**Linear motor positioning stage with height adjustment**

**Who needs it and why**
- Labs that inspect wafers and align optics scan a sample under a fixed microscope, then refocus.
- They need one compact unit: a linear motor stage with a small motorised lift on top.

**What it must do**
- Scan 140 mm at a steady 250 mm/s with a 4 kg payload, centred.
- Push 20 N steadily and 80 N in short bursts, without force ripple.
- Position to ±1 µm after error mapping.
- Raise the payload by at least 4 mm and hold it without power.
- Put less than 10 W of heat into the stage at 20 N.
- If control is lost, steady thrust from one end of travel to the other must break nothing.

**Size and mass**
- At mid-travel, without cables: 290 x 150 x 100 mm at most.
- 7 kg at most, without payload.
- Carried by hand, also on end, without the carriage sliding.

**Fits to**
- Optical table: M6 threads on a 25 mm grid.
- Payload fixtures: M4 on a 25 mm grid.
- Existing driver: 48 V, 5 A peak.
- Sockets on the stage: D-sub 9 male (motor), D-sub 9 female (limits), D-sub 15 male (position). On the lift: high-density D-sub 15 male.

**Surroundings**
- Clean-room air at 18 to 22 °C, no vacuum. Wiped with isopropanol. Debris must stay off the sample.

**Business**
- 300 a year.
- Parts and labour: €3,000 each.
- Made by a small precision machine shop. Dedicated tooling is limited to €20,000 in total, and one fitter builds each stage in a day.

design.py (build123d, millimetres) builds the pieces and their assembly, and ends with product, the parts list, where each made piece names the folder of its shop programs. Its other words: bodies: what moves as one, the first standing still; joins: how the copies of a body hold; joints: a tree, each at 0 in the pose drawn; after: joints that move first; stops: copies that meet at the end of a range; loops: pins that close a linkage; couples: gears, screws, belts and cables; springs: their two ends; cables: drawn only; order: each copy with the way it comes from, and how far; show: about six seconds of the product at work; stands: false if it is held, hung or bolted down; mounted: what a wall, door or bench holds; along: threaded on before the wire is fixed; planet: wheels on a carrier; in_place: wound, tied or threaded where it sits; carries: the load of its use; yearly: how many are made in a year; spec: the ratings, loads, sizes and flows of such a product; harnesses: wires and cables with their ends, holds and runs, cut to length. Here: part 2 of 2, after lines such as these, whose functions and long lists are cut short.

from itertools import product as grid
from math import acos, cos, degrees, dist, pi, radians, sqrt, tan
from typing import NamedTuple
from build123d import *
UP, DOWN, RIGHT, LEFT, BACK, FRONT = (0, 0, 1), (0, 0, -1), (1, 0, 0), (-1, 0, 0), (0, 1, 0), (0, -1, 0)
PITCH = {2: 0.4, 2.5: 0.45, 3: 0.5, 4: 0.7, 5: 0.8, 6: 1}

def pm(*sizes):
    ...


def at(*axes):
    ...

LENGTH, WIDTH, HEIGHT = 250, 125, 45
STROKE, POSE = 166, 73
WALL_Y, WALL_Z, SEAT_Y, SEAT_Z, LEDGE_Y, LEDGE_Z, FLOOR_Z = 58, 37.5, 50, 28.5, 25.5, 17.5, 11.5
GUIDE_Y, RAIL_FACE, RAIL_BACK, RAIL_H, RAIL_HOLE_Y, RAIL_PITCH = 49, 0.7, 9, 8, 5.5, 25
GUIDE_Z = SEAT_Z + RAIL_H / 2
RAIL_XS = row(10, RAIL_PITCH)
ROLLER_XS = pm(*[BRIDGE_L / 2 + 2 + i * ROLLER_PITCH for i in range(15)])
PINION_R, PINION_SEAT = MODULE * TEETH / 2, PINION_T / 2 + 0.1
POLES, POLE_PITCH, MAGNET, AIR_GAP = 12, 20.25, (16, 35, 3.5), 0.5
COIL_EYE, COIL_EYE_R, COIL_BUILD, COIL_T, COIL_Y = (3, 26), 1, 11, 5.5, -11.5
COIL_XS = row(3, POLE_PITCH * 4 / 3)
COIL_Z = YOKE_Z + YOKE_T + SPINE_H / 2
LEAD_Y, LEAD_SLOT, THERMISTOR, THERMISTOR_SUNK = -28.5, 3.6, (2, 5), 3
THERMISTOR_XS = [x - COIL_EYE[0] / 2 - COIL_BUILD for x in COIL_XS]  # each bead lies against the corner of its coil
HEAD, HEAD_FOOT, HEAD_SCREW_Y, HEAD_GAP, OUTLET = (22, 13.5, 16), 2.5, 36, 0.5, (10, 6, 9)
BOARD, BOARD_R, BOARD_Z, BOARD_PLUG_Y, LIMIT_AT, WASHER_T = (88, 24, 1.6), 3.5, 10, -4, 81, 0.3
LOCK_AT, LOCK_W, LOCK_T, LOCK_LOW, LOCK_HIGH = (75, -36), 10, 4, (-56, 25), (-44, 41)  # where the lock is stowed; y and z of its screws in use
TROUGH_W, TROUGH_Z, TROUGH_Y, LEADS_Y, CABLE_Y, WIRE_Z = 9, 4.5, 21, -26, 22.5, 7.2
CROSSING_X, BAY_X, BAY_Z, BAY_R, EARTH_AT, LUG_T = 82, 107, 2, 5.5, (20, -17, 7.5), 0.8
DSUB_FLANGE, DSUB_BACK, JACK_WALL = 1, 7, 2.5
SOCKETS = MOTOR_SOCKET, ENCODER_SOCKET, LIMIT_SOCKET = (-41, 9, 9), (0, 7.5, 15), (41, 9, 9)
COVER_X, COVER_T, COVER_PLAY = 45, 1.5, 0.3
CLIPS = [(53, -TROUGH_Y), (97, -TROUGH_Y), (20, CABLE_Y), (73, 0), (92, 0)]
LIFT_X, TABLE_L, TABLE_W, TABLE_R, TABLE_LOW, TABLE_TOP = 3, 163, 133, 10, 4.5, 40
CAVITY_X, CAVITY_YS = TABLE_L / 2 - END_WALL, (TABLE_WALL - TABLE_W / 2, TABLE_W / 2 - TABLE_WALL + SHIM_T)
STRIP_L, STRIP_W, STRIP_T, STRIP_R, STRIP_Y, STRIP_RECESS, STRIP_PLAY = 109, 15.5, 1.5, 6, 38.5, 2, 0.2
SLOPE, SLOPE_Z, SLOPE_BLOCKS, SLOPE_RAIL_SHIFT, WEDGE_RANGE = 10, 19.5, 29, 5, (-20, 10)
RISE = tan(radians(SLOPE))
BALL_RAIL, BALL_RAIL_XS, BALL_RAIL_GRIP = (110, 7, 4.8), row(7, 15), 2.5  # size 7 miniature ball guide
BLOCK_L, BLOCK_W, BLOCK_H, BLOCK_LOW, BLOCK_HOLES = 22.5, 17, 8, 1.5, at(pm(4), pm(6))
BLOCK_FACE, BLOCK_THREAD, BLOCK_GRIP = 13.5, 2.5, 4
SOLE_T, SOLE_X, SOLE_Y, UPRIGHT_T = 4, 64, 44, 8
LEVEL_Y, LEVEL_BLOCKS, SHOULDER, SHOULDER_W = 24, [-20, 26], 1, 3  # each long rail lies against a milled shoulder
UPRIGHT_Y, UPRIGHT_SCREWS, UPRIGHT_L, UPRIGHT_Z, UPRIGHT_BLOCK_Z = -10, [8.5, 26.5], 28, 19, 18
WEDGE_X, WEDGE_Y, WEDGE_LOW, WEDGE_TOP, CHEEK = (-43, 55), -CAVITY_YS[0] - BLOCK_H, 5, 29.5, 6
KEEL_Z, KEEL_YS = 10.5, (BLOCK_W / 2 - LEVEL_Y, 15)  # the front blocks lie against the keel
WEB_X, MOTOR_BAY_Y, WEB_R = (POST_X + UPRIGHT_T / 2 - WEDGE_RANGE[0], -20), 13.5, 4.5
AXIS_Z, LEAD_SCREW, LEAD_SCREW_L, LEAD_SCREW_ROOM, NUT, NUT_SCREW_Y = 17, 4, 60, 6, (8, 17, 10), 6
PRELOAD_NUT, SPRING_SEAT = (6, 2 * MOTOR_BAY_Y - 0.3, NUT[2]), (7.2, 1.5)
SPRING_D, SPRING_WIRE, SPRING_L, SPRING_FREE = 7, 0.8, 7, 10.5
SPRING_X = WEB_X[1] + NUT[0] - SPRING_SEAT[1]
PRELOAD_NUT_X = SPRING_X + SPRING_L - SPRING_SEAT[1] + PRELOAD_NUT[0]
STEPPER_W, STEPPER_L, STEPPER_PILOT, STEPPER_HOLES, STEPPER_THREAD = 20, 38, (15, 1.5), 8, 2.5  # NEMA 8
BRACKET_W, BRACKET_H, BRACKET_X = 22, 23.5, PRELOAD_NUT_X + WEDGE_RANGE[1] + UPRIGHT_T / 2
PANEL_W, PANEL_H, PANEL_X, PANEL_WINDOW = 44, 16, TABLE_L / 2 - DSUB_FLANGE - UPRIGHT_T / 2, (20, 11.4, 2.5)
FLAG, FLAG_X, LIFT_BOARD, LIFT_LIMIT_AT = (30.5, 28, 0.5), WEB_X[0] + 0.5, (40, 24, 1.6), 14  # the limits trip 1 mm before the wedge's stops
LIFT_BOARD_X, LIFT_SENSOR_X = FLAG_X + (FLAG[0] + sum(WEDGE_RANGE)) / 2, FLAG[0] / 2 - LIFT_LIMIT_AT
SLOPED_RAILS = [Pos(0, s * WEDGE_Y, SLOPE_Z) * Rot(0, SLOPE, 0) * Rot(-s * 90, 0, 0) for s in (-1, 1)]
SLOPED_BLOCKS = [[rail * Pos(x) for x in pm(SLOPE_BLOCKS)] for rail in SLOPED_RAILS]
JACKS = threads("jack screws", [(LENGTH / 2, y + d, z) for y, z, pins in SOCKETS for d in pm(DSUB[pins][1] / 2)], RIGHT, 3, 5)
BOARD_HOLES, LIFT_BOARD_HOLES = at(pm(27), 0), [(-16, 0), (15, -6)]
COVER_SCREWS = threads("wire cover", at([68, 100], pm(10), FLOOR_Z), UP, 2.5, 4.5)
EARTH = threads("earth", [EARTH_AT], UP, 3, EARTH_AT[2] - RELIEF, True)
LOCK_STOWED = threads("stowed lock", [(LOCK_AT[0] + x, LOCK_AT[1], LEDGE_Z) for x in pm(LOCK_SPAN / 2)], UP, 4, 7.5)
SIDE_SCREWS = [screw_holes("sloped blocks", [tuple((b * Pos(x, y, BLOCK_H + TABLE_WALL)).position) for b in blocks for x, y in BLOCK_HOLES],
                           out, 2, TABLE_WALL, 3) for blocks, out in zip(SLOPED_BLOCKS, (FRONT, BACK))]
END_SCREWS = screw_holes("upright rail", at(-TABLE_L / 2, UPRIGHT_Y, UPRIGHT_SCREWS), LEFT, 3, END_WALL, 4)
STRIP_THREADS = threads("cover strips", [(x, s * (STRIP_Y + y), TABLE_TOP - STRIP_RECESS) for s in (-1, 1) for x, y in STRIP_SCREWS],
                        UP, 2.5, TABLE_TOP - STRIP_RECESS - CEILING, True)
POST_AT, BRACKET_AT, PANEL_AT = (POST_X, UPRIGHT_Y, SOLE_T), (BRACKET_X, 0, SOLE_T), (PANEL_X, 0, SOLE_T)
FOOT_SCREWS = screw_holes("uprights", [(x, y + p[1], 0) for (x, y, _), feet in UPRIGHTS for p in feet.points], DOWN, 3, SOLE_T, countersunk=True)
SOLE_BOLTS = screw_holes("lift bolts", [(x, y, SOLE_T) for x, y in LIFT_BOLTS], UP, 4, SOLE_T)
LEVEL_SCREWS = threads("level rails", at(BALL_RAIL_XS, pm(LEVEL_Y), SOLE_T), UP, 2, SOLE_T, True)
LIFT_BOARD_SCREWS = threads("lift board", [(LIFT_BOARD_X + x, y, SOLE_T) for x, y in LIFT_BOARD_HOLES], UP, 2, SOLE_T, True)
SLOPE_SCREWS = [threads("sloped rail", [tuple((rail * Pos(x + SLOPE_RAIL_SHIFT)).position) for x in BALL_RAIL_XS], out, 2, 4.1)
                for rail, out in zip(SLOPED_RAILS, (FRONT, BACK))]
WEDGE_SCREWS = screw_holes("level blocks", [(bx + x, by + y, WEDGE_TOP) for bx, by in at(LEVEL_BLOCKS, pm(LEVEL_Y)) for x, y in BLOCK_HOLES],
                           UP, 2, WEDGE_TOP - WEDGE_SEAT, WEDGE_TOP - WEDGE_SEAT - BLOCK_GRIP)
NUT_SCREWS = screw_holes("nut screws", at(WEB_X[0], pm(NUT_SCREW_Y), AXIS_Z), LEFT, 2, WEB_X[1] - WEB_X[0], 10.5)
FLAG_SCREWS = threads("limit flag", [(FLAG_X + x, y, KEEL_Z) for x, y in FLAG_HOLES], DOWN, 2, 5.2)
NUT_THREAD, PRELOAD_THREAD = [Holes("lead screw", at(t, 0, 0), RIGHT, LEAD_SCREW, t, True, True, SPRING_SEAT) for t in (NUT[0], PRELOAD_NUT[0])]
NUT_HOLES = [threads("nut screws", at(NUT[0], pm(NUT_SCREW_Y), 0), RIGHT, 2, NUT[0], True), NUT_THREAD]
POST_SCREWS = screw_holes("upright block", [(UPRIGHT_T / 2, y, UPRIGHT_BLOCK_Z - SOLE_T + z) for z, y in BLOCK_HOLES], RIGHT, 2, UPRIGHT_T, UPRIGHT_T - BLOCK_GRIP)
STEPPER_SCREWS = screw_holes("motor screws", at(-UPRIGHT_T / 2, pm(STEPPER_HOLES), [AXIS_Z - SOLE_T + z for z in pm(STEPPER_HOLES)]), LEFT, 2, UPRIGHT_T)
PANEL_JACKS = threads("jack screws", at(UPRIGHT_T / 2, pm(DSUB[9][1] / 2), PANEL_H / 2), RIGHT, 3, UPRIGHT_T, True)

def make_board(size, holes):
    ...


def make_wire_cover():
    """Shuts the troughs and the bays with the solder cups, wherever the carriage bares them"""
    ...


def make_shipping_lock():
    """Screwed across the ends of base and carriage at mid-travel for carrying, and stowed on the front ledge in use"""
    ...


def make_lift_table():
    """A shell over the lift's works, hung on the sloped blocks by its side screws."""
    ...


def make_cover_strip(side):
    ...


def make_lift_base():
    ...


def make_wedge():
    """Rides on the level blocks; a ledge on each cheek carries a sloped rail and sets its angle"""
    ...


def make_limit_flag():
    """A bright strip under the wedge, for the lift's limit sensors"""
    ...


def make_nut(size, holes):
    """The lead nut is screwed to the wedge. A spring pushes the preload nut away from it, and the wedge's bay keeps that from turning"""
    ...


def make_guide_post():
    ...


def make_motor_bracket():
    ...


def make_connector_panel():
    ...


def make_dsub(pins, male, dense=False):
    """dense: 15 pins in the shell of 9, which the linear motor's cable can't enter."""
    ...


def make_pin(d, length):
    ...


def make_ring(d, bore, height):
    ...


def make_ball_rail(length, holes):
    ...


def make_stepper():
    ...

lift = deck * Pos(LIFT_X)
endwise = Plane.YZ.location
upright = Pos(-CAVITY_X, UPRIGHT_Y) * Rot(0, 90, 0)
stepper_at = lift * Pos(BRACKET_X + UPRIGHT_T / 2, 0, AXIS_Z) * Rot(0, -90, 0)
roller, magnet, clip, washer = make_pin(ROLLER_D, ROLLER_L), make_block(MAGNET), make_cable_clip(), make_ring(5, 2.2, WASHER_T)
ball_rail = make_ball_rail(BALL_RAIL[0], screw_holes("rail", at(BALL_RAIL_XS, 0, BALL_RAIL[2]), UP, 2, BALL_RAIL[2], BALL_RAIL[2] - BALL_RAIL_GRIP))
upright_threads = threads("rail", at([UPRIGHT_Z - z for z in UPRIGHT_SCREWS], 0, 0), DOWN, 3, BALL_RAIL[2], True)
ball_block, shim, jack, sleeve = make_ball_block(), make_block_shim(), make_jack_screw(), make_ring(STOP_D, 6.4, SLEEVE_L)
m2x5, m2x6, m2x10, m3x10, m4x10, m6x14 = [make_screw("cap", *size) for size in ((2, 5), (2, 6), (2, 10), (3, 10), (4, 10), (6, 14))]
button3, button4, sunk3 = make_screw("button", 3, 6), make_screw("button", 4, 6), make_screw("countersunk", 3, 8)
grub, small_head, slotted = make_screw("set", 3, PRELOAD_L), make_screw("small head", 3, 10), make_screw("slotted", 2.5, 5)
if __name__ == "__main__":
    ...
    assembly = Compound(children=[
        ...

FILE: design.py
        Pos(LENGTH / 2, *ENCODER_SOCKET[:2]) * endwise * make_dsub(15, True),  # Encoder connector-1
        *[s * jack for s in JACKS.places(DSUB_FLANGE)],  # Jack screw
        *[Pos(x, y, TROUGH_Z) * clip for x, y in CLIPS],  # Cable clip
        EARTH.places(LUG_T)[0] * button3,  # Earth screw-1
        Pos(0, 0, FLOOR_Z) * make_wire_cover(),  # Wire cover-1
        *[s * slotted for s in COVER_SCREWS.places(COVER_T)],  # Cover screw
        Pos(*LOCK_AT, LEDGE_Z) * make_shipping_lock(),  # Shipping lock-1
        *[s * m4x10 for s in LOCK_STOWED.places(LOCK_T)],  # Lock screw
        lift * make_lift_base(),  # Lift base-1
        *[lift * s * m4x10 for s in SOLE_BOLTS.seats()],  # Lift bolt
        lift * Pos(POST_AT) * make_guide_post(),  # Guide post-1
        lift * Pos(BRACKET_AT) * make_motor_bracket(),  # Motor bracket-1
        lift * Pos(PANEL_AT) * make_connector_panel(),  # Connector panel-1
        *[lift * s * sunk3 for s in FOOT_SCREWS.seats()],  # Foot screw
        lift * Pos(PANEL_AT) * Pos(UPRIGHT_T / 2, 0, PANEL_H / 2) * endwise * make_dsub(9, True, dense=True),  # Lift connector-1
        *[lift * Pos(PANEL_AT) * s * jack for s in PANEL_JACKS.places(DSUB_FLANGE)],  # Jack screw
        *[lift * Pos(0, y, SOLE_T) * ball_rail for y in pm(LEVEL_Y)],  # Level rail
        *[lift * s * m2x6 for s in LEVEL_SCREWS.places(BALL_RAIL_GRIP)],  # Level rail screw
        *[lift * Pos(p) * ball_block for p in at(LEVEL_BLOCKS, pm(LEVEL_Y), SOLE_T)],  # Level block
        lift * make_wedge(),  # Wedge-1
        *[lift * s * m2x6 for s in WEDGE_SCREWS.seats()],  # Wedge screw
        *[lift * p * Pos(SLOPE_RAIL_SHIFT) * ball_rail for p in SLOPED_RAILS],  # Sloped rail
        *[lift * s * m2x6 for holes in SLOPE_SCREWS for s in holes.places(BALL_RAIL_GRIP)],  # Sloped rail screw
        *[lift * p * ball_block for side in SLOPED_BLOCKS for p in side],  # Sloped block
        *[lift * p * Pos(0, 0, BLOCK_H) * shim for p in SLOPED_BLOCKS[1]],  # Block shim
        lift * Pos(0, 0, UPRIGHT_Z) * upright * make_ball_rail(UPRIGHT_L, upright_threads),  # Upright rail-1
        lift * Pos(0, 0, UPRIGHT_BLOCK_Z) * upright * ball_block,  # Upright block-1
        *[lift * Pos(POST_AT) * s * m2x6 for s in POST_SCREWS.seats()],  # Post screw
        stepper_at * make_stepper(),  # Lift motor-1
        stepper_at * Pos(0, 0, (LEAD_SCREW_L - STEPPER_L / 2) / 2) * make_pin(LEAD_SCREW, LEAD_SCREW_L + STEPPER_L / 2),  # Lead screw-1
        *[lift * Pos(BRACKET_AT) * s * m2x10 for s in STEPPER_SCREWS.seats()],  # Motor screw
        lift * Pos(WEB_X[1], 0, AXIS_Z) * make_nut(NUT, NUT_HOLES),  # Lead nut-1
        lift * Pos(SPRING_X, 0, AXIS_Z) * endwise * make_ring(SPRING_D, SPRING_D - 2 * SPRING_WIRE, SPRING_L),  # Nut spring-1
        lift * Pos(PRELOAD_NUT_X, 0, AXIS_Z) * Rot(0, 0, 180) * make_nut(PRELOAD_NUT, [PRELOAD_THREAD]),  # Preload nut-1
        *[lift * s * m2x10 for s in NUT_SCREWS.seats()],  # Nut screw
        lift * Pos(FLAG_X, 0, KEEL_Z - FLAG[2]) * make_limit_flag(),  # Limit flag-1
        *[lift * s * m2x5 for s in FLAG_SCREWS.places(FLAG[2])],  # Flag screw
        lift * Pos(LIFT_BOARD_X, 0, SOLE_T + WASHER_T) * make_board(LIFT_BOARD, LIFT_BOARD_HOLES),  # Lift board-1
        *[lift * s * washer for s in LIFT_BOARD_SCREWS.places()],  # Board washer
        *[lift * s * m2x5 for s in LIFT_BOARD_SCREWS.places(WASHER_T + LIFT_BOARD[2])],  # Board screw
        lift * make_lift_table(),  # Lift table-1
        *[lift * s * m2x10 for holes in SIDE_SCREWS for s in holes.seats()],  # Side screw
        *[lift * s * m3x10 for s in END_SCREWS.seats()],  # End screw
        lift * Pos(0, -STRIP_Y, TABLE_TOP - STRIP_RECESS) * make_cover_strip(-1),  # Front cover strip-1
        lift * Pos(0, STRIP_Y, TABLE_TOP - STRIP_RECESS) * make_cover_strip(1),  # Rear cover strip-1
        *[lift * s * slotted for s in STRIP_THREADS.places(STRIP_T)],  # Strip screw
    ])


def made(name, material, finish):
    return {name: {"folder": name.lower().replace(" ", "_"), "material": material, "finish": finish}}


def bought(what, finish, *names, **more):
    return {name: {"bought": what, "finish": finish, **more} for name in names}


def thread(m, start, end, male=False):
    return {"male": male, "d": m, "pitch": PITCH[m], "from": start, "to": end}


def copies(name, last, first=1):
    return [f"{name}-{i}" for i in range(first, last + 1)]


def put(way, travel, *names):
    return {"put": names, "from": way, "travel": travel}


def cups(connector, x, y, z):
    return {"on": connector, "by": "solder", "at": (x - DSUB_BACK, y, z), "out": LEFT, "row": BACK, "pitch": 1.2}


def leads(unit, place, out=DOWN):
    return {"on": unit, "by": "lead", "at": place, "out": out, "row": BACK if out[0] else RIGHT, "pitch": 1}


def clips(*numbers):
    return {f"clip {n}": {"by": f"Cable clip-{n}", "at": (*CLIPS[n - 1], WIRE_Z), "along": RIGHT} for n in numbers}


def dab(copy, x, y, floor):
    return {"by": "glue", "on": copy, "at": (x, y, floor + 1.2), "along": RIGHT}


def fork(x, y):
    return {"at": (x, y, WIRE_Z), "along": RIGHT}


def straight_through(nets, start, size, amps, skip=0):
    return [[net, f"{start}.{pin}", f"socket.{pin + skip}", f"{size} PTFE {COLOURS[pin - 1]}", amps] for pin, net in enumerate(nets.split(), 1)]


def rail_screws(place, *holes):
    """Bolts both fixed rails at these holes, counted from the left, with the carriage run to that place."""
    inner = len(RAIL_XS) - 2
    return {**put(UP, 30, *[f"Rail screw-{n}" for hole in holes for n in (hole, 2 * inner + 1 - hole)]), **run_to(place)}


def run_to(place):
    """The cages go half as far as the carriage, their pinions rolling between the racks."""
    return {"aside": {**{copy: (place - POSE, 0, 0) for copy in SLIDE},
                      **{copy: ((place - POSE) / 2, 0, 0) for n in (1, 2) for copy in (f"Cage-{n}", f"Pinion-{n}", *ROLLERS[n])}}}


COLOURS = "red black white brown green yellow blue violet grey".split()
HARD_ALLOY, ALLOY, SHEET_ALLOY, ACETAL, STEEL = "aluminium 7075-T6", "aluminium 6061-T6", "aluminium 5052-H32", "acetal (POM)", "mild steel S235"
ANODISED, BRIGHT, BLACK = "#323234 anodised aluminium", "stainless steel", "blackened steel"
LIFT_AT, SCREW_AXIS = POSE + LIFT_X, HEIGHT + AXIS_Z
CAGE_FEED = radians(PINION_R)
SIDES = [("front", 1, -GUIDE_Y), ("rear", 2, GUIDE_Y)]
ROLLERS = {n: copies("Roller", n * len(ROLLER_XS), (n - 1) * len(ROLLER_XS) + 1) for n in (1, 2)}
LEAD_Z = COIL_Z - COIL_T / 2
LEAD_XS = {f"{kind} {phase}": x for phase, *xs in zip("UVW", THERMISTOR_XS, COIL_XS) for kind, x in zip(("bead", "coil"), xs)}
STEPPER = "NEMA 8 linear stepper motor 24 V 0.6 A with preloaded thrust bearings for 45 N, encoder with index, and M4 lead screw"
SLIDE = ["Carriage-1", *copies("Rail", 4, 3), *copies("Rail screw", 32, 17), *copies("Rail end screw", 8, 5), *copies("Rack", 4, 3), *copies("Left rack clamp", 4, 3),
         *copies("Right rack clamp", 4, 3), *copies("Yoke plate", 2), "Yoke spine-1", *copies("Magnet", 2 * POLES), *copies("Yoke screw", 20),
         *copies("Track screw", 4), "Encoder scale-1", "Stop sleeve-1", "Stop screw-1"]

product = {
    "name": "Linear motor positioning stage with wedge lift",
    "yearly": 300,
    "pieces": {
        **made("Base", HARD_ALLOY, ANODISED),
        **made("Carriage", HARD_ALLOY, ANODISED),
        **made("Rail", "bearing steel 100Cr6", "polished steel"),
        **made("Cage", ACETAL, "white plastic"),
        **made("Pinion", "brass C360", "brass"),
        **made("Rack", "PBT-GF30", "white plastic"),
        **made("Left rack clamp", ACETAL, "#c0323a plastic"),
        **made("Right rack clamp", ACETAL, "#c0323a plastic"),
        **made("Yoke plate", STEEL, "nickel"),
        **made("Yoke spine", STEEL, "nickel"),
        **made("End plate", SHEET_ALLOY, ANODISED),
        **made("Coil", "copper winding", "copper"),
        **made("Coil potting", "cast epoxy", "black plastic"),
        **made("Coil bar", ALLOY, ANODISED),
        **made("Groove liner", "G10 laminate", "#b8c08a plastic"),
        **made("Limit board", "FR4", "green"),
        **made("Wire cover", "G10 laminate", "black plastic"),
        **made("Shipping lock", SHEET_ALLOY, "#c0323a anodised aluminium"),
        **made("Bumper", "rubber PU", "black rubber"),
        **made("Floor plug", ACETAL, "#c8402a plastic"),
        **made("Warning label", "polyester film", "#f2e230 plastic"),
        **made("Lift table", ALLOY, ANODISED),
        **made("Front cover strip", SHEET_ALLOY, ANODISED),
        **made("Rear cover strip", SHEET_ALLOY, ANODISED),
        **made("Lift base", HARD_ALLOY, ANODISED),
        **made("Wedge", HARD_ALLOY, ANODISED),
        **made("Guide post", ALLOY, ANODISED),
        **made("Motor bracket", ALLOY, ANODISED),
        **made("Connector panel", ALLOY, ANODISED),
        **made("Block shim", "stainless steel 304", BRIGHT),
        **made("Lead nut", "bronze CuSn12", "bronze"),
        **made("Preload nut", ACETAL, "black plastic"),  # dark to the limit sensor that looks past the flag's end
        **made("Nut spring", "stainless steel 304", BRIGHT),
        **made("Limit flag", "stainless steel 304", BRIGHT),
        **made("Lift board", "FR4", "green"),
        # All screws but the earth and lock screws go in with thread lock; board screws bear on plastics, and are only snug
        **bought("ISO4762 M2x5", BRIGHT, "Board screw", "Flag screw"),
        **bought("ISO4762 M2x6", BRIGHT, "Head screw", "Level rail screw", "Sloped rail screw", "Wedge screw", "Post screw"),
        **bought("ISO4762 M2x10", BLACK, "Side screw", "Nut screw", "Motor screw"),
        **bought("ISO4762 M3x10", BRIGHT, "Rail screw", "Bar screw", "End screw"),
        **bought("ISO4762 M4x10", BRIGHT, "Lift bolt", "Lock screw"),
        **bought("ISO7380 M3x6", BLACK, "Plate screw", "Track screw"),
        **bought("ISO7380 M3x6", BRIGHT, "Earth screw"),  # its seat is masked from the anodising
        **bought("ISO7380 M4x6", BLACK, "Spine screw"),
        **bought("ISO4762 M6x14", BLACK, "Stop screw"),  # class 12.9
        **bought("ISO10642 M3x8", BRIGHT, "Yoke screw", "Foot screw"),
        **bought("ISO4026 M3x4", BLACK, "Preload screw"),
        **bought("NYLON M2", "white plastic", "Board washer"),
        **bought("slotted countersunk screw ISO 2009 M2.5x5", BRIGHT, "Strip screw", "Cover screw", threads=[thread(2.5, (0, 0, -1.2), (0, 0, -5), True)]),
        **bought("small-head socket screw M3x10, head 4.5", BLACK, "Rail end screw", threads=[thread(3, (0, 0, 0), (0, 0, -10), True)]),
        **bought("steel spacer 10 x 6.4 x 6", BLACK, "Stop sleeve"),
        **bought("D-sub jack screw M3x5", "nickel", "Jack screw", threads=[thread(3, (0, 0, 0), (0, 0, -5), True)]),
        **bought("cylindrical bearing roller 3 x 2.8", "polished steel", "Roller", material="bearing steel 100Cr6"),
        **bought("NdFeB N52 block magnet 35 x 16 x 3.5", "nickel", "Magnet", grams=14.7),
        **bought("glass encoder scale, 20 um pitch with home mark, 180 long", "clear", "Encoder scale", material="glass"),
        **bought("optical encoder read head 1 Vpp 5 V 0.5 W", "grey paint", "Read head", grams=6),
        **bought("PTC thermistor DIN 44081, trips at 70 C", "black plastic", "Thermistor", grams=0.1),
        **bought("D-sub 9 male panel connector 5 A", "nickel", "Motor connector", grams=6),
        **bought("D-sub HD15 male panel connector 3 A", "nickel", "Lift connector", grams=6),
        **bought("D-sub 9 female panel connector", "nickel", "Limit connector", grams=6),
        **bought("D-sub 15 male panel connector", "nickel", "Encoder connector", grams=9),
        **bought("self-adhesive cable clip 3.2 mm", "black plastic", "Cable clip", material="PA6"),
        **bought("miniature ball guide rail MGN7, 110 long", BRIGHT, "Level rail", "Sloped rail"),
        **bought("miniature ball guide rail MGN7, 28 long, tapped M3 to order", BRIGHT, "Upright rail",
                 threads=[thread(3, (UPRIGHT_Z - z, 0, 0), (UPRIGHT_Z - z, 0, BALL_RAIL[2])) for z in UPRIGHT_SCREWS]),
        **bought("miniature ball guide block MGN7C", BRIGHT, "Level block", "Sloped block", "Upright block", grams=10,
                 threads=[thread(2, (x, y, BLOCK_H), (x, y, BLOCK_H - BLOCK_THREAD)) for x, y in BLOCK_HOLES]),
        **bought(STEPPER, BLACK, "Lift motor", grams=75, threads=[thread(2, (x, y, 0), (x, y, -STEPPER_THREAD)) for x, y in at(pm(STEPPER_HOLES), pm(STEPPER_HOLES))]),
        **bought(STEPPER, BRIGHT, "Lead screw", grams=6,
                 threads=[thread(LEAD_SCREW, (0, 0, (LEAD_SCREW_L + STEPPER_L / 2) / 2), (0, 0, 3 - (LEAD_SCREW_L - STEPPER_L / 2) / 2), True)])},
    "bodies": {
        "base": ["Base-1"],
        "carriage": [*SLIDE, *copies("End plate", 2), *copies("Plate screw", 4), *copies("Spine screw", 2), "Stop sleeve-2", "Stop screw-2",
                     "Lift base-1", *copies("Lift bolt", 4), "Guide post-1", "Motor bracket-1", "Connector panel-1", *copies("Foot screw", 8),
                     "Lift connector-1", *copies("Jack screw", 8, 7), *copies("Level rail", 2), *copies("Level rail screw", 14), "Upright block-1",
                     *copies("Post screw", 4), "Lift motor-1", *copies("Motor screw", 4), "Lift board-1", *copies("Board washer", 4, 3), *copies("Board screw", 4, 3)],
        **{f"{side} cage": [f"Cage-{n}", *ROLLERS[n]] for side, n, y in SIDES},
        **{f"{side} pinion": [f"Pinion-{n}"] for side, n, y in SIDES},
        "lead screw": ["Lead screw-1"],
        "wedge": ["Wedge-1", *copies("Level block", 4), *copies("Wedge screw", 16), *copies("Sloped rail", 2), *copies("Sloped rail screw", 14),
                  "Lead nut-1", *copies("Nut screw", 2), "Nut spring-1", "Limit flag-1", *copies("Flag screw", 2)],
        "preload nut": ["Preload nut-1"],
        "table": ["Lift table-1", *copies("Sloped block", 4), *copies("Block shim", 2), *copies("Side screw", 16), "Upright rail-1", *copies("End screw", 2),
                  "Front cover strip-1", "Rear cover strip-1", *copies("Strip screw", 6)]},
    "joins": [["Floor plug-1", "Base-1", "press"], ["Warning label-1", "Base-1", "glue"], ["Encoder scale-1", "Carriage-1", "glue"], ["Bumper-1", "Base-1", "glue"],
              *[[f"Magnet-{i + 1}", f"Yoke plate-{i // POLES + 1}", "glue"] for i in range(2 * POLES)],  # poles alternate, and face their opposites
              *[[f"Rack-{n}", f"Rail-{n}", "glue"] for n in range(1, 5)],  # flexible epoxy, against the teeth's push
              *[[f"{hand} rack clamp-{n}", f"Rail-{n}", "press"] for hand in ("Left", "Right") for n in range(1, 5)],
              *[[roller, f"Cage-{n}", "snap"] for n in (1, 2) for roller in ROLLERS[n]],
              *[[liner, "Coil bar-1", "glue"] for liner in copies("Groove liner", 2)],
              *[["Coil potting-1", insert, "overmould"] for insert in ["Coil bar-1", *copies("Groove liner", 2), *copies("Thermistor", 3), *copies("Coil", 3)]],
              *[[clip, "Base-1", "glue"] for clip in copies("Cable clip", len(CLIPS))]],
    "joints": [
        {"name": "travel", "type": "slide", "on": "base", "moves": "carriage", "at": (POSE / 2, 0, GUIDE_Z), "axis": RIGHT, "range": [x - POSE for x in pm(STROKE / 2)]},
        *[{"name": f"{side} cage", "type": "slide", "on": "base", "moves": f"{side} cage", "at": (POSE / 2, y, GUIDE_Z), "axis": RIGHT,
           "range": [(x - POSE) / 2 for x in pm(STROKE / 2)]} for side, n, y in SIDES],
        *[{"name": f"{side} pinion", "type": "hinge", "on": f"{side} cage", "moves": f"{side} pinion", "at": (POSE / 2, y, GUIDE_Z), "axis": FRONT} for side, n, y in SIDES],
        *[{"name": body, "type": "slide", "on": "carriage", "moves": body, "at": (LIFT_AT, 0, SCREW_AXIS), "axis": RIGHT, "range": WEDGE_RANGE} for body in ("wedge", "preload nut")],
        {"name": "lead screw", "type": "hinge", "on": "carriage", "moves": "lead screw", "at": (LIFT_AT + BRACKET_X + UPRIGHT_T, 0, SCREW_AXIS), "axis": LEFT,
         "range": [x * 360 / PITCH[LEAD_SCREW] for x in WEDGE_RANGE]},
        {"name": "lift", "type": "slide", "on": "carriage", "moves": "table", "at": (LIFT_AT - CAVITY_X, UPRIGHT_Y, SCREW_AXIS), "axis": UP,
         "range": [x * RISE for x in WEDGE_RANGE]}],
    "stops": [{"joint": "travel", "at": STROKE / 2 - POSE, "between": ["Stop screw-1", "Bumper-1"]},
              {"joint": "travel", "at": -STROKE / 2 - POSE, "between": ["Stop screw-2", "Bumper-1"]},
              {"joint": "wedge", "at": WEDGE_RANGE[0], "between": ["Wedge-1", "Guide post-1"]},
              {"joint": "preload nut", "at": WEDGE_RANGE[1], "between": ["Preload nut-1", "Motor bracket-1"]}],
    "couples": [
        *[{"follows": f"{side} pinion", "drive": "travel", "ratio": 0.5 / CAGE_FEED, "between": [f"Pinion-{n}", f"Rack-{n + 2}"], "planet": True} for side, n, y in SIDES],
        *[{"follows": f"{side} cage", "drive": f"{side} pinion", "ratio": CAGE_FEED, "between": [f"Rack-{n}", f"Pinion-{n}"], "planet": True} for side, n, y in SIDES],
        *[{"follows": body, "drive": "lead screw", "ratio": PITCH[LEAD_SCREW] / 360, "between": [nut, "Lead screw-1"]}
          for body, nut in (("wedge", "Lead nut-1"), ("preload nut", "Preload nut-1"))]],
    "loops": [{"between": ["wedge", "table"], "type": "slot", "at": (LIFT_AT - SLOPE_BLOCKS, -WEDGE_Y - BALL_RAIL[2], HEIGHT + SLOPE_Z + SLOPE_BLOCKS * RISE),
               "axis": BACK, "along": (1, 0, -RISE)}],
    "springs": [{"copy": "Nut spring-1", "from": ["wedge", (LIFT_AT + SPRING_X, 0, SCREW_AXIS)], "to": ["preload nut", (LIFT_AT + SPRING_X + SPRING_L, 0, SCREW_AXIS)]}],
    "order": [
        put(UP, 50, "Base-1"), put(UP, 40, "Floor plug-1", "Read head-1", *copies("Board washer", 2), "Bumper-1", "Shipping lock-1", *copies("Cable clip", len(CLIPS))),
        put(UP, 40, "Limit board-1", "Warning label-1"), put(UP, 40, *copies("Head screw", 2), *copies("Board screw", 2), *copies("Lock screw", 2), "Earth screw-1"),
        {"group": "coil unit", "steps": [put(UP, 20, "Coil bar-1"), put(BACK, 20, *copies("Groove liner", 2)), put(BACK, 20, *copies("Coil", 3)),
                                         put(DOWN, 20, *copies("Thermistor", 3)), {"put": ["Coil potting-1"], "in_place": "poured"}]},
        put(UP, 40, "@coil unit"), put(UP, 40, *copies("Bar screw", 4)),
        # The connectors are soldered on the bench, and drop into their open bays
        put(UP, 40, "Motor connector-1", "Limit connector-1", "Encoder connector-1"), put(RIGHT, 20, *copies("Jack screw", 6)),
        put(UP, 40, "Wire cover-1"), put(UP, 40, *copies("Cover screw", 4)),
        # The yoke is screwed up first; then the magnets slide in at its open side, one by one, through a brass comb that sets their pitch
        {"group": "track", "steps": [put(UP, 20, "Yoke plate-1"), put(UP, 20, "Yoke spine-1"), put(DOWN, 20, *copies("Yoke screw", 10)), put(UP, 20, "Yoke plate-2"),
                                     put(UP, 20, *copies("Yoke screw", 20, 11)), put(FRONT, 50, *copies("Magnet", 2 * POLES))]},
        *[{"group": f"rail {n}", "steps": [put(way, 20, f"Rail-{n}"), put(way, 20, f"Rack-{n}"), put(way, 20, f"Left rack clamp-{n}", f"Right rack clamp-{n}")]}
          for n, way in enumerate((UP, UP, DOWN, DOWN), 1)],
        *[{"group": f"cage {n}", "steps": [put(way, 20, f"Cage-{n}"), put(way, 20, f"Pinion-{n}", *ROLLERS[n])]} for n, way in ((1, BACK), (2, FRONT))],
        # The pinions are timed in plain view as the fixed rails close over the cages; the whole pack then slides along the base's rail seats
        {"group": "slide", "steps": [
            put(UP, 20, "Carriage-1"), put(DOWN, 20, "Encoder scale-1", "Stop sleeve-1"), put(DOWN, 20, "@rail 3"), put(DOWN, 20, "@rail 4"),
            put(DOWN, 20, *copies("Rail screw", 32, 17), *copies("Rail end screw", 8, 5), "Stop screw-1"), put(DOWN, 30, "@track"), put(UP, 20, *copies("Track screw", 4)),
            *[put(way, 20, f"@{group} {n}") for n, way in ((1, FRONT), (2, BACK)) for group in ("cage", "rail")]]},
        put(LEFT, LENGTH + POSE + 10, "@slide"), put(BACK, 10, *copies("Preload screw", 10)), put(UP, 30, "Rail end screw-2", "Rail end screw-3"),
        rail_screws(RAIL_XS[7], 1, 6, 7, 8), rail_screws(RAIL_XS[4], 3, 4, 5), rail_screws(RAIL_XS[2], 2),
        {**put(UP, 30, "Rail end screw-1", "Rail end screw-4"), **run_to(RAIL_XS[2])},
        put(DOWN, 15, "Stop sleeve-2"), put(DOWN, 18, "Stop screw-2"),
        *[step for n, way in ((1, LEFT), (2, RIGHT)) for step in
          (put(way, 80, f"End plate-{n}"), put(way, 80, f"Spine screw-{n}", *copies("Plate screw", 2 * n, 2 * n - 1)))],
        {"group": "post", "steps": [put(UP, 20, "Guide post-1"), put(LEFT, 20, "Upright block-1"), put(RIGHT, 20, *copies("Post screw", 4))]},
        {"group": "motor", "steps": [put(UP, 20, "Motor bracket-1"), put(RIGHT, 70, "Lift motor-1", "Lead screw-1"), put(LEFT, 70, *copies("Motor screw", 4))]},
        {"group": "nuts", "steps": [put(UP, 20, "Lead nut-1"), put(RIGHT, 20, "Nut spring-1"), put(RIGHT, 20, "Preload nut-1")]},
        {"group": "wedge", "steps": [
            put(UP, 20, "Wedge-1"), put(DOWN, 20, "Limit flag-1"), put(DOWN, 20, *copies("Flag screw", 2)),
            put(UP, 30, "@nuts"), put(LEFT, 50, *copies("Nut screw", 2)), put(RIGHT, 110, "@motor"),
            *[step for n, way in ((1, FRONT), (2, BACK)) for step in (put(way, 20, f"Sloped rail-{n}"), put(way, 20, *copies("Sloped rail screw", 7 * n, 7 * n - 6)))],
            put((-1, 0, RISE), 50, "Sloped block-1", "Sloped block-3"), put((1, 0, -RISE), 50, "Sloped block-2", "Sloped block-4")]},
        {"group": "lift", "steps": [
            put(UP, 20, "Lift base-1"), put(UP, 20, *copies("Level rail", 2), *copies("Board washer", 4, 3)), put(UP, 20, "Lift board-1"),
            put(UP, 20, *copies("Level rail screw", 14), *copies("Board screw", 4, 3)), put(LEFT, 60, *copies("Level block", 2)), put(RIGHT, 70, *copies("Level block", 4, 3)),
            put(UP, 40, "@wedge"), put(UP, 40, "Connector panel-1", *copies("Wedge screw", 16)), put(DOWN, 20, *copies("Foot screw", 8, 5)),
            put(UP, 40, "@post"), put(DOWN, 20, *copies("Foot screw", 4)),  # the nut is centred on the lead screw before the post hides its screws
            put(UP, 30, "Lift connector-1"), put(RIGHT, 20, *copies("Jack screw", 8, 7)), put(UP, 40, "Upright rail-1"),
            # The table is levelled and screwed to the front blocks; the shims then go into the gap behind the rear ones, from the open underside
            put(UP, 50, "Lift table-1"), put(FRONT, 20, *copies("Side screw", 8)), put(DOWN, 40, *copies("Block shim", 2)),
            put(BACK, 20, *copies("Side screw", 16, 9)), put(LEFT, 20, *copies("End screw", 2))]},
        put(UP, 50, "@lift"), put(UP, 60, *copies("Lift bolt", 4)), put(UP, 20, "Front cover strip-1", "Rear cover strip-1"), put(UP, 20, *copies("Strip screw", 6))],
    "harnesses": [
        {"name": "Motor and limits", "after": "Motor connector-1",
         "ends": {"power": cups("Motor connector-1", LENGTH / 2, *MOTOR_SOCKET[:2]), "socket": cups("Limit connector-1", LENGTH / 2, *LIMIT_SOCKET[:2]),
                  "board": {"board": "Limit board-1", "ref": "J1"}, "earth": {"on": "Earth screw-1", "by": "ring M3", "at": EARTH_AT, "out": RIGHT, "row": UP},
                  **{f"{kind} {phase}": leads(f"{piece}-{n}", (LEAD_XS[f"{kind} {phase}"], LEAD_Y, LEAD_Z - proud))
                     for kind, piece, proud in (("coil", "Coil", 0), ("bead", "Thermistor", THERMISTOR[1] - THERMISTOR_SUNK)) for n, phase in enumerate("UVW", 1)}},
         "holds": {**clips(1, 2), "dab": dab("Base-1", 97, TROUGH_Y, TROUGH_Z), **{f"fork {n}": fork(x + 8, LEADS_Y) for n, x in enumerate(LEAD_XS.values()) if n},
                   "earth fork": fork(45, -TROUGH_Y), "board fork": fork(66, -TROUGH_Y), "branch": fork(CROSSING_X - 7, -TROUGH_Y)},
         "runs": [["bead U", 31, "fork 1", 15, "fork 2", 13, "fork 3", 15, "fork 4", 13, "fork 5", 12.5, "earth fork", 8, "clip 1", 13, "board fork", 9, "branch", 22, "clip 2",
                   38, (111, -30, 8), "power"],
                  *[[lead, 20, f"fork {n}"] for n, lead in enumerate(LEAD_XS) if n], ["earth", 15, "earth fork"], ["board", 28, "board fork"],
                  ["branch", 56, (CROSSING_X, 0, 10.2), "dab", 40, (111, 30, 8), "socket"]],
         "wires": [*[[phase, f"coil {phase}.1", f"power.{pin}", f"AWG26 PTFE {colour}", 0.9] for pin, phase, colour in ((1, "U", "red"), (2, "V", "white"), (3, "W", "blue"))],
                   *[["STAR", f"coil {phase}.2", "power.5", "AWG26 PTFE black", 0.9] for phase in "UVW"], ["PE", "earth.1", "power.7", "AWG24 PTFE green-yellow"],
                   *straight_through("+5V GND LIM_NEG LIM_POS", "board", "AWG28", 0.05),
                   *[[f"PTC_{n}", start, end, "AWG30 PTFE yellow", 0.001] for n, (start, end) in  # the three beads are in series
                     enumerate([("socket.6", "bead U.1"), ("bead U.2", "bead V.1"), ("bead V.2", "bead W.1"), ("bead W.2", "socket.7")])]]},
        {"name": "Encoder", "after": "Encoder connector-1",
         "ends": {"socket": cups("Encoder connector-1", LENGTH / 2, *ENCODER_SOCKET[:2]), "head": leads("Read head-1", (OUTLET[0] / 2, CABLE_Y, WIRE_Z), RIGHT)},
         "holds": clips(3, 4, 5), "runs": [["head", 15, "clip 3", 61, "clip 4", 19, "clip 5", 24, "socket"]],
         "cables": [{"kind": "8x0.03 screened FEP encoder cable", "d": 3, "from": "head", "to": "socket",  # the screen's drain is also soldered to the shell
                     "cores": [[net, str(pin), str(pin), COLOURS[pin - 1], 0.1] for pin, net in enumerate("+5V GND SIN+ SIN- COS+ COS- HOME+ HOME- SCREEN".split(), 1)]}]},
        {"name": "Lift", "after": "Lift connector-1",  # home is the first index pulse above the lower limit
         "ends": {"socket": cups("Lift connector-1", LIFT_AT + PANEL_X + UPRIGHT_T / 2, 0, HEIGHT + SOLE_T + PANEL_H / 2),
                  "motor": leads("Lift motor-1", (LIFT_AT + BRACKET_X + STEPPER_L - 1, -STEPPER_W / 2, SCREW_AXIS - 3), FRONT),
                  "board": {"board": "Lift board-1", "ref": "J1", "after": "Lift board-1"}},
         "holds": {f"dab {n}": dab("Lift base-1", LIFT_AT + x, BRACKET_W / 2 + 1.3, HEIGHT + SOLE_T) for n, x in enumerate((9, 30, 50), 1)},
         "runs": [["motor", 50, (LIFT_AT + 57, -24, SCREW_AXIS - 4), "socket"], ["board", 16, "dab 1", 21, "dab 2", 20, "dab 3", 42, (LIFT_AT + 62, 20, HEIGHT + 9), "socket"]],
         "wires": [*straight_through("+5V GND ENC_A ENC_B INDEX A+ A- B+ B-", "motor", "AWG28", 0.6), *straight_through("+5V GND LIM_NEG LIM_POS", "board", "AWG28", 0.05, skip=9)]}],
    "show": [{"move": {"travel": -80 - POSE}, "seconds": 1.5}, {"move": {"lead screw": -9600}, "seconds": 1}, {"move": {"travel": 80 - POSE}, "seconds": 1.5},
             {"move": {"lead screw": 4400}, "seconds": 1.2}, {"move": {"travel": 0, "lead screw": 0}, "seconds": 0.8}],
    "carries": [{"on": ["Lift table-1"], "newtons": 100}],
    "stands": False,
    "mounted": ["Base-1"],

    # The base sits on the table's tapped grid; its own holes on that grid are clearance holes
    "spec": {"mates": [["Base-1", "table holes M6", (0, 37.5, 0), DOWN], ["Carriage-1", "M6"], ["Carriage-1", "M4"], ["Lift table-1", "M4"]],
             "volts": 48, "watts": 70, "grams": 6000, "range_c": [18, 22],
             "work": [{"drive": "travel", "by": "motor", "out": "travel", "travel": 160, "newtons": 25, "rated": 100},
                      {"drive": "lead screw", "by": "motor", "out": "lift", "travel": 4.8, "newtons": 50, "rated": 30}]},
}
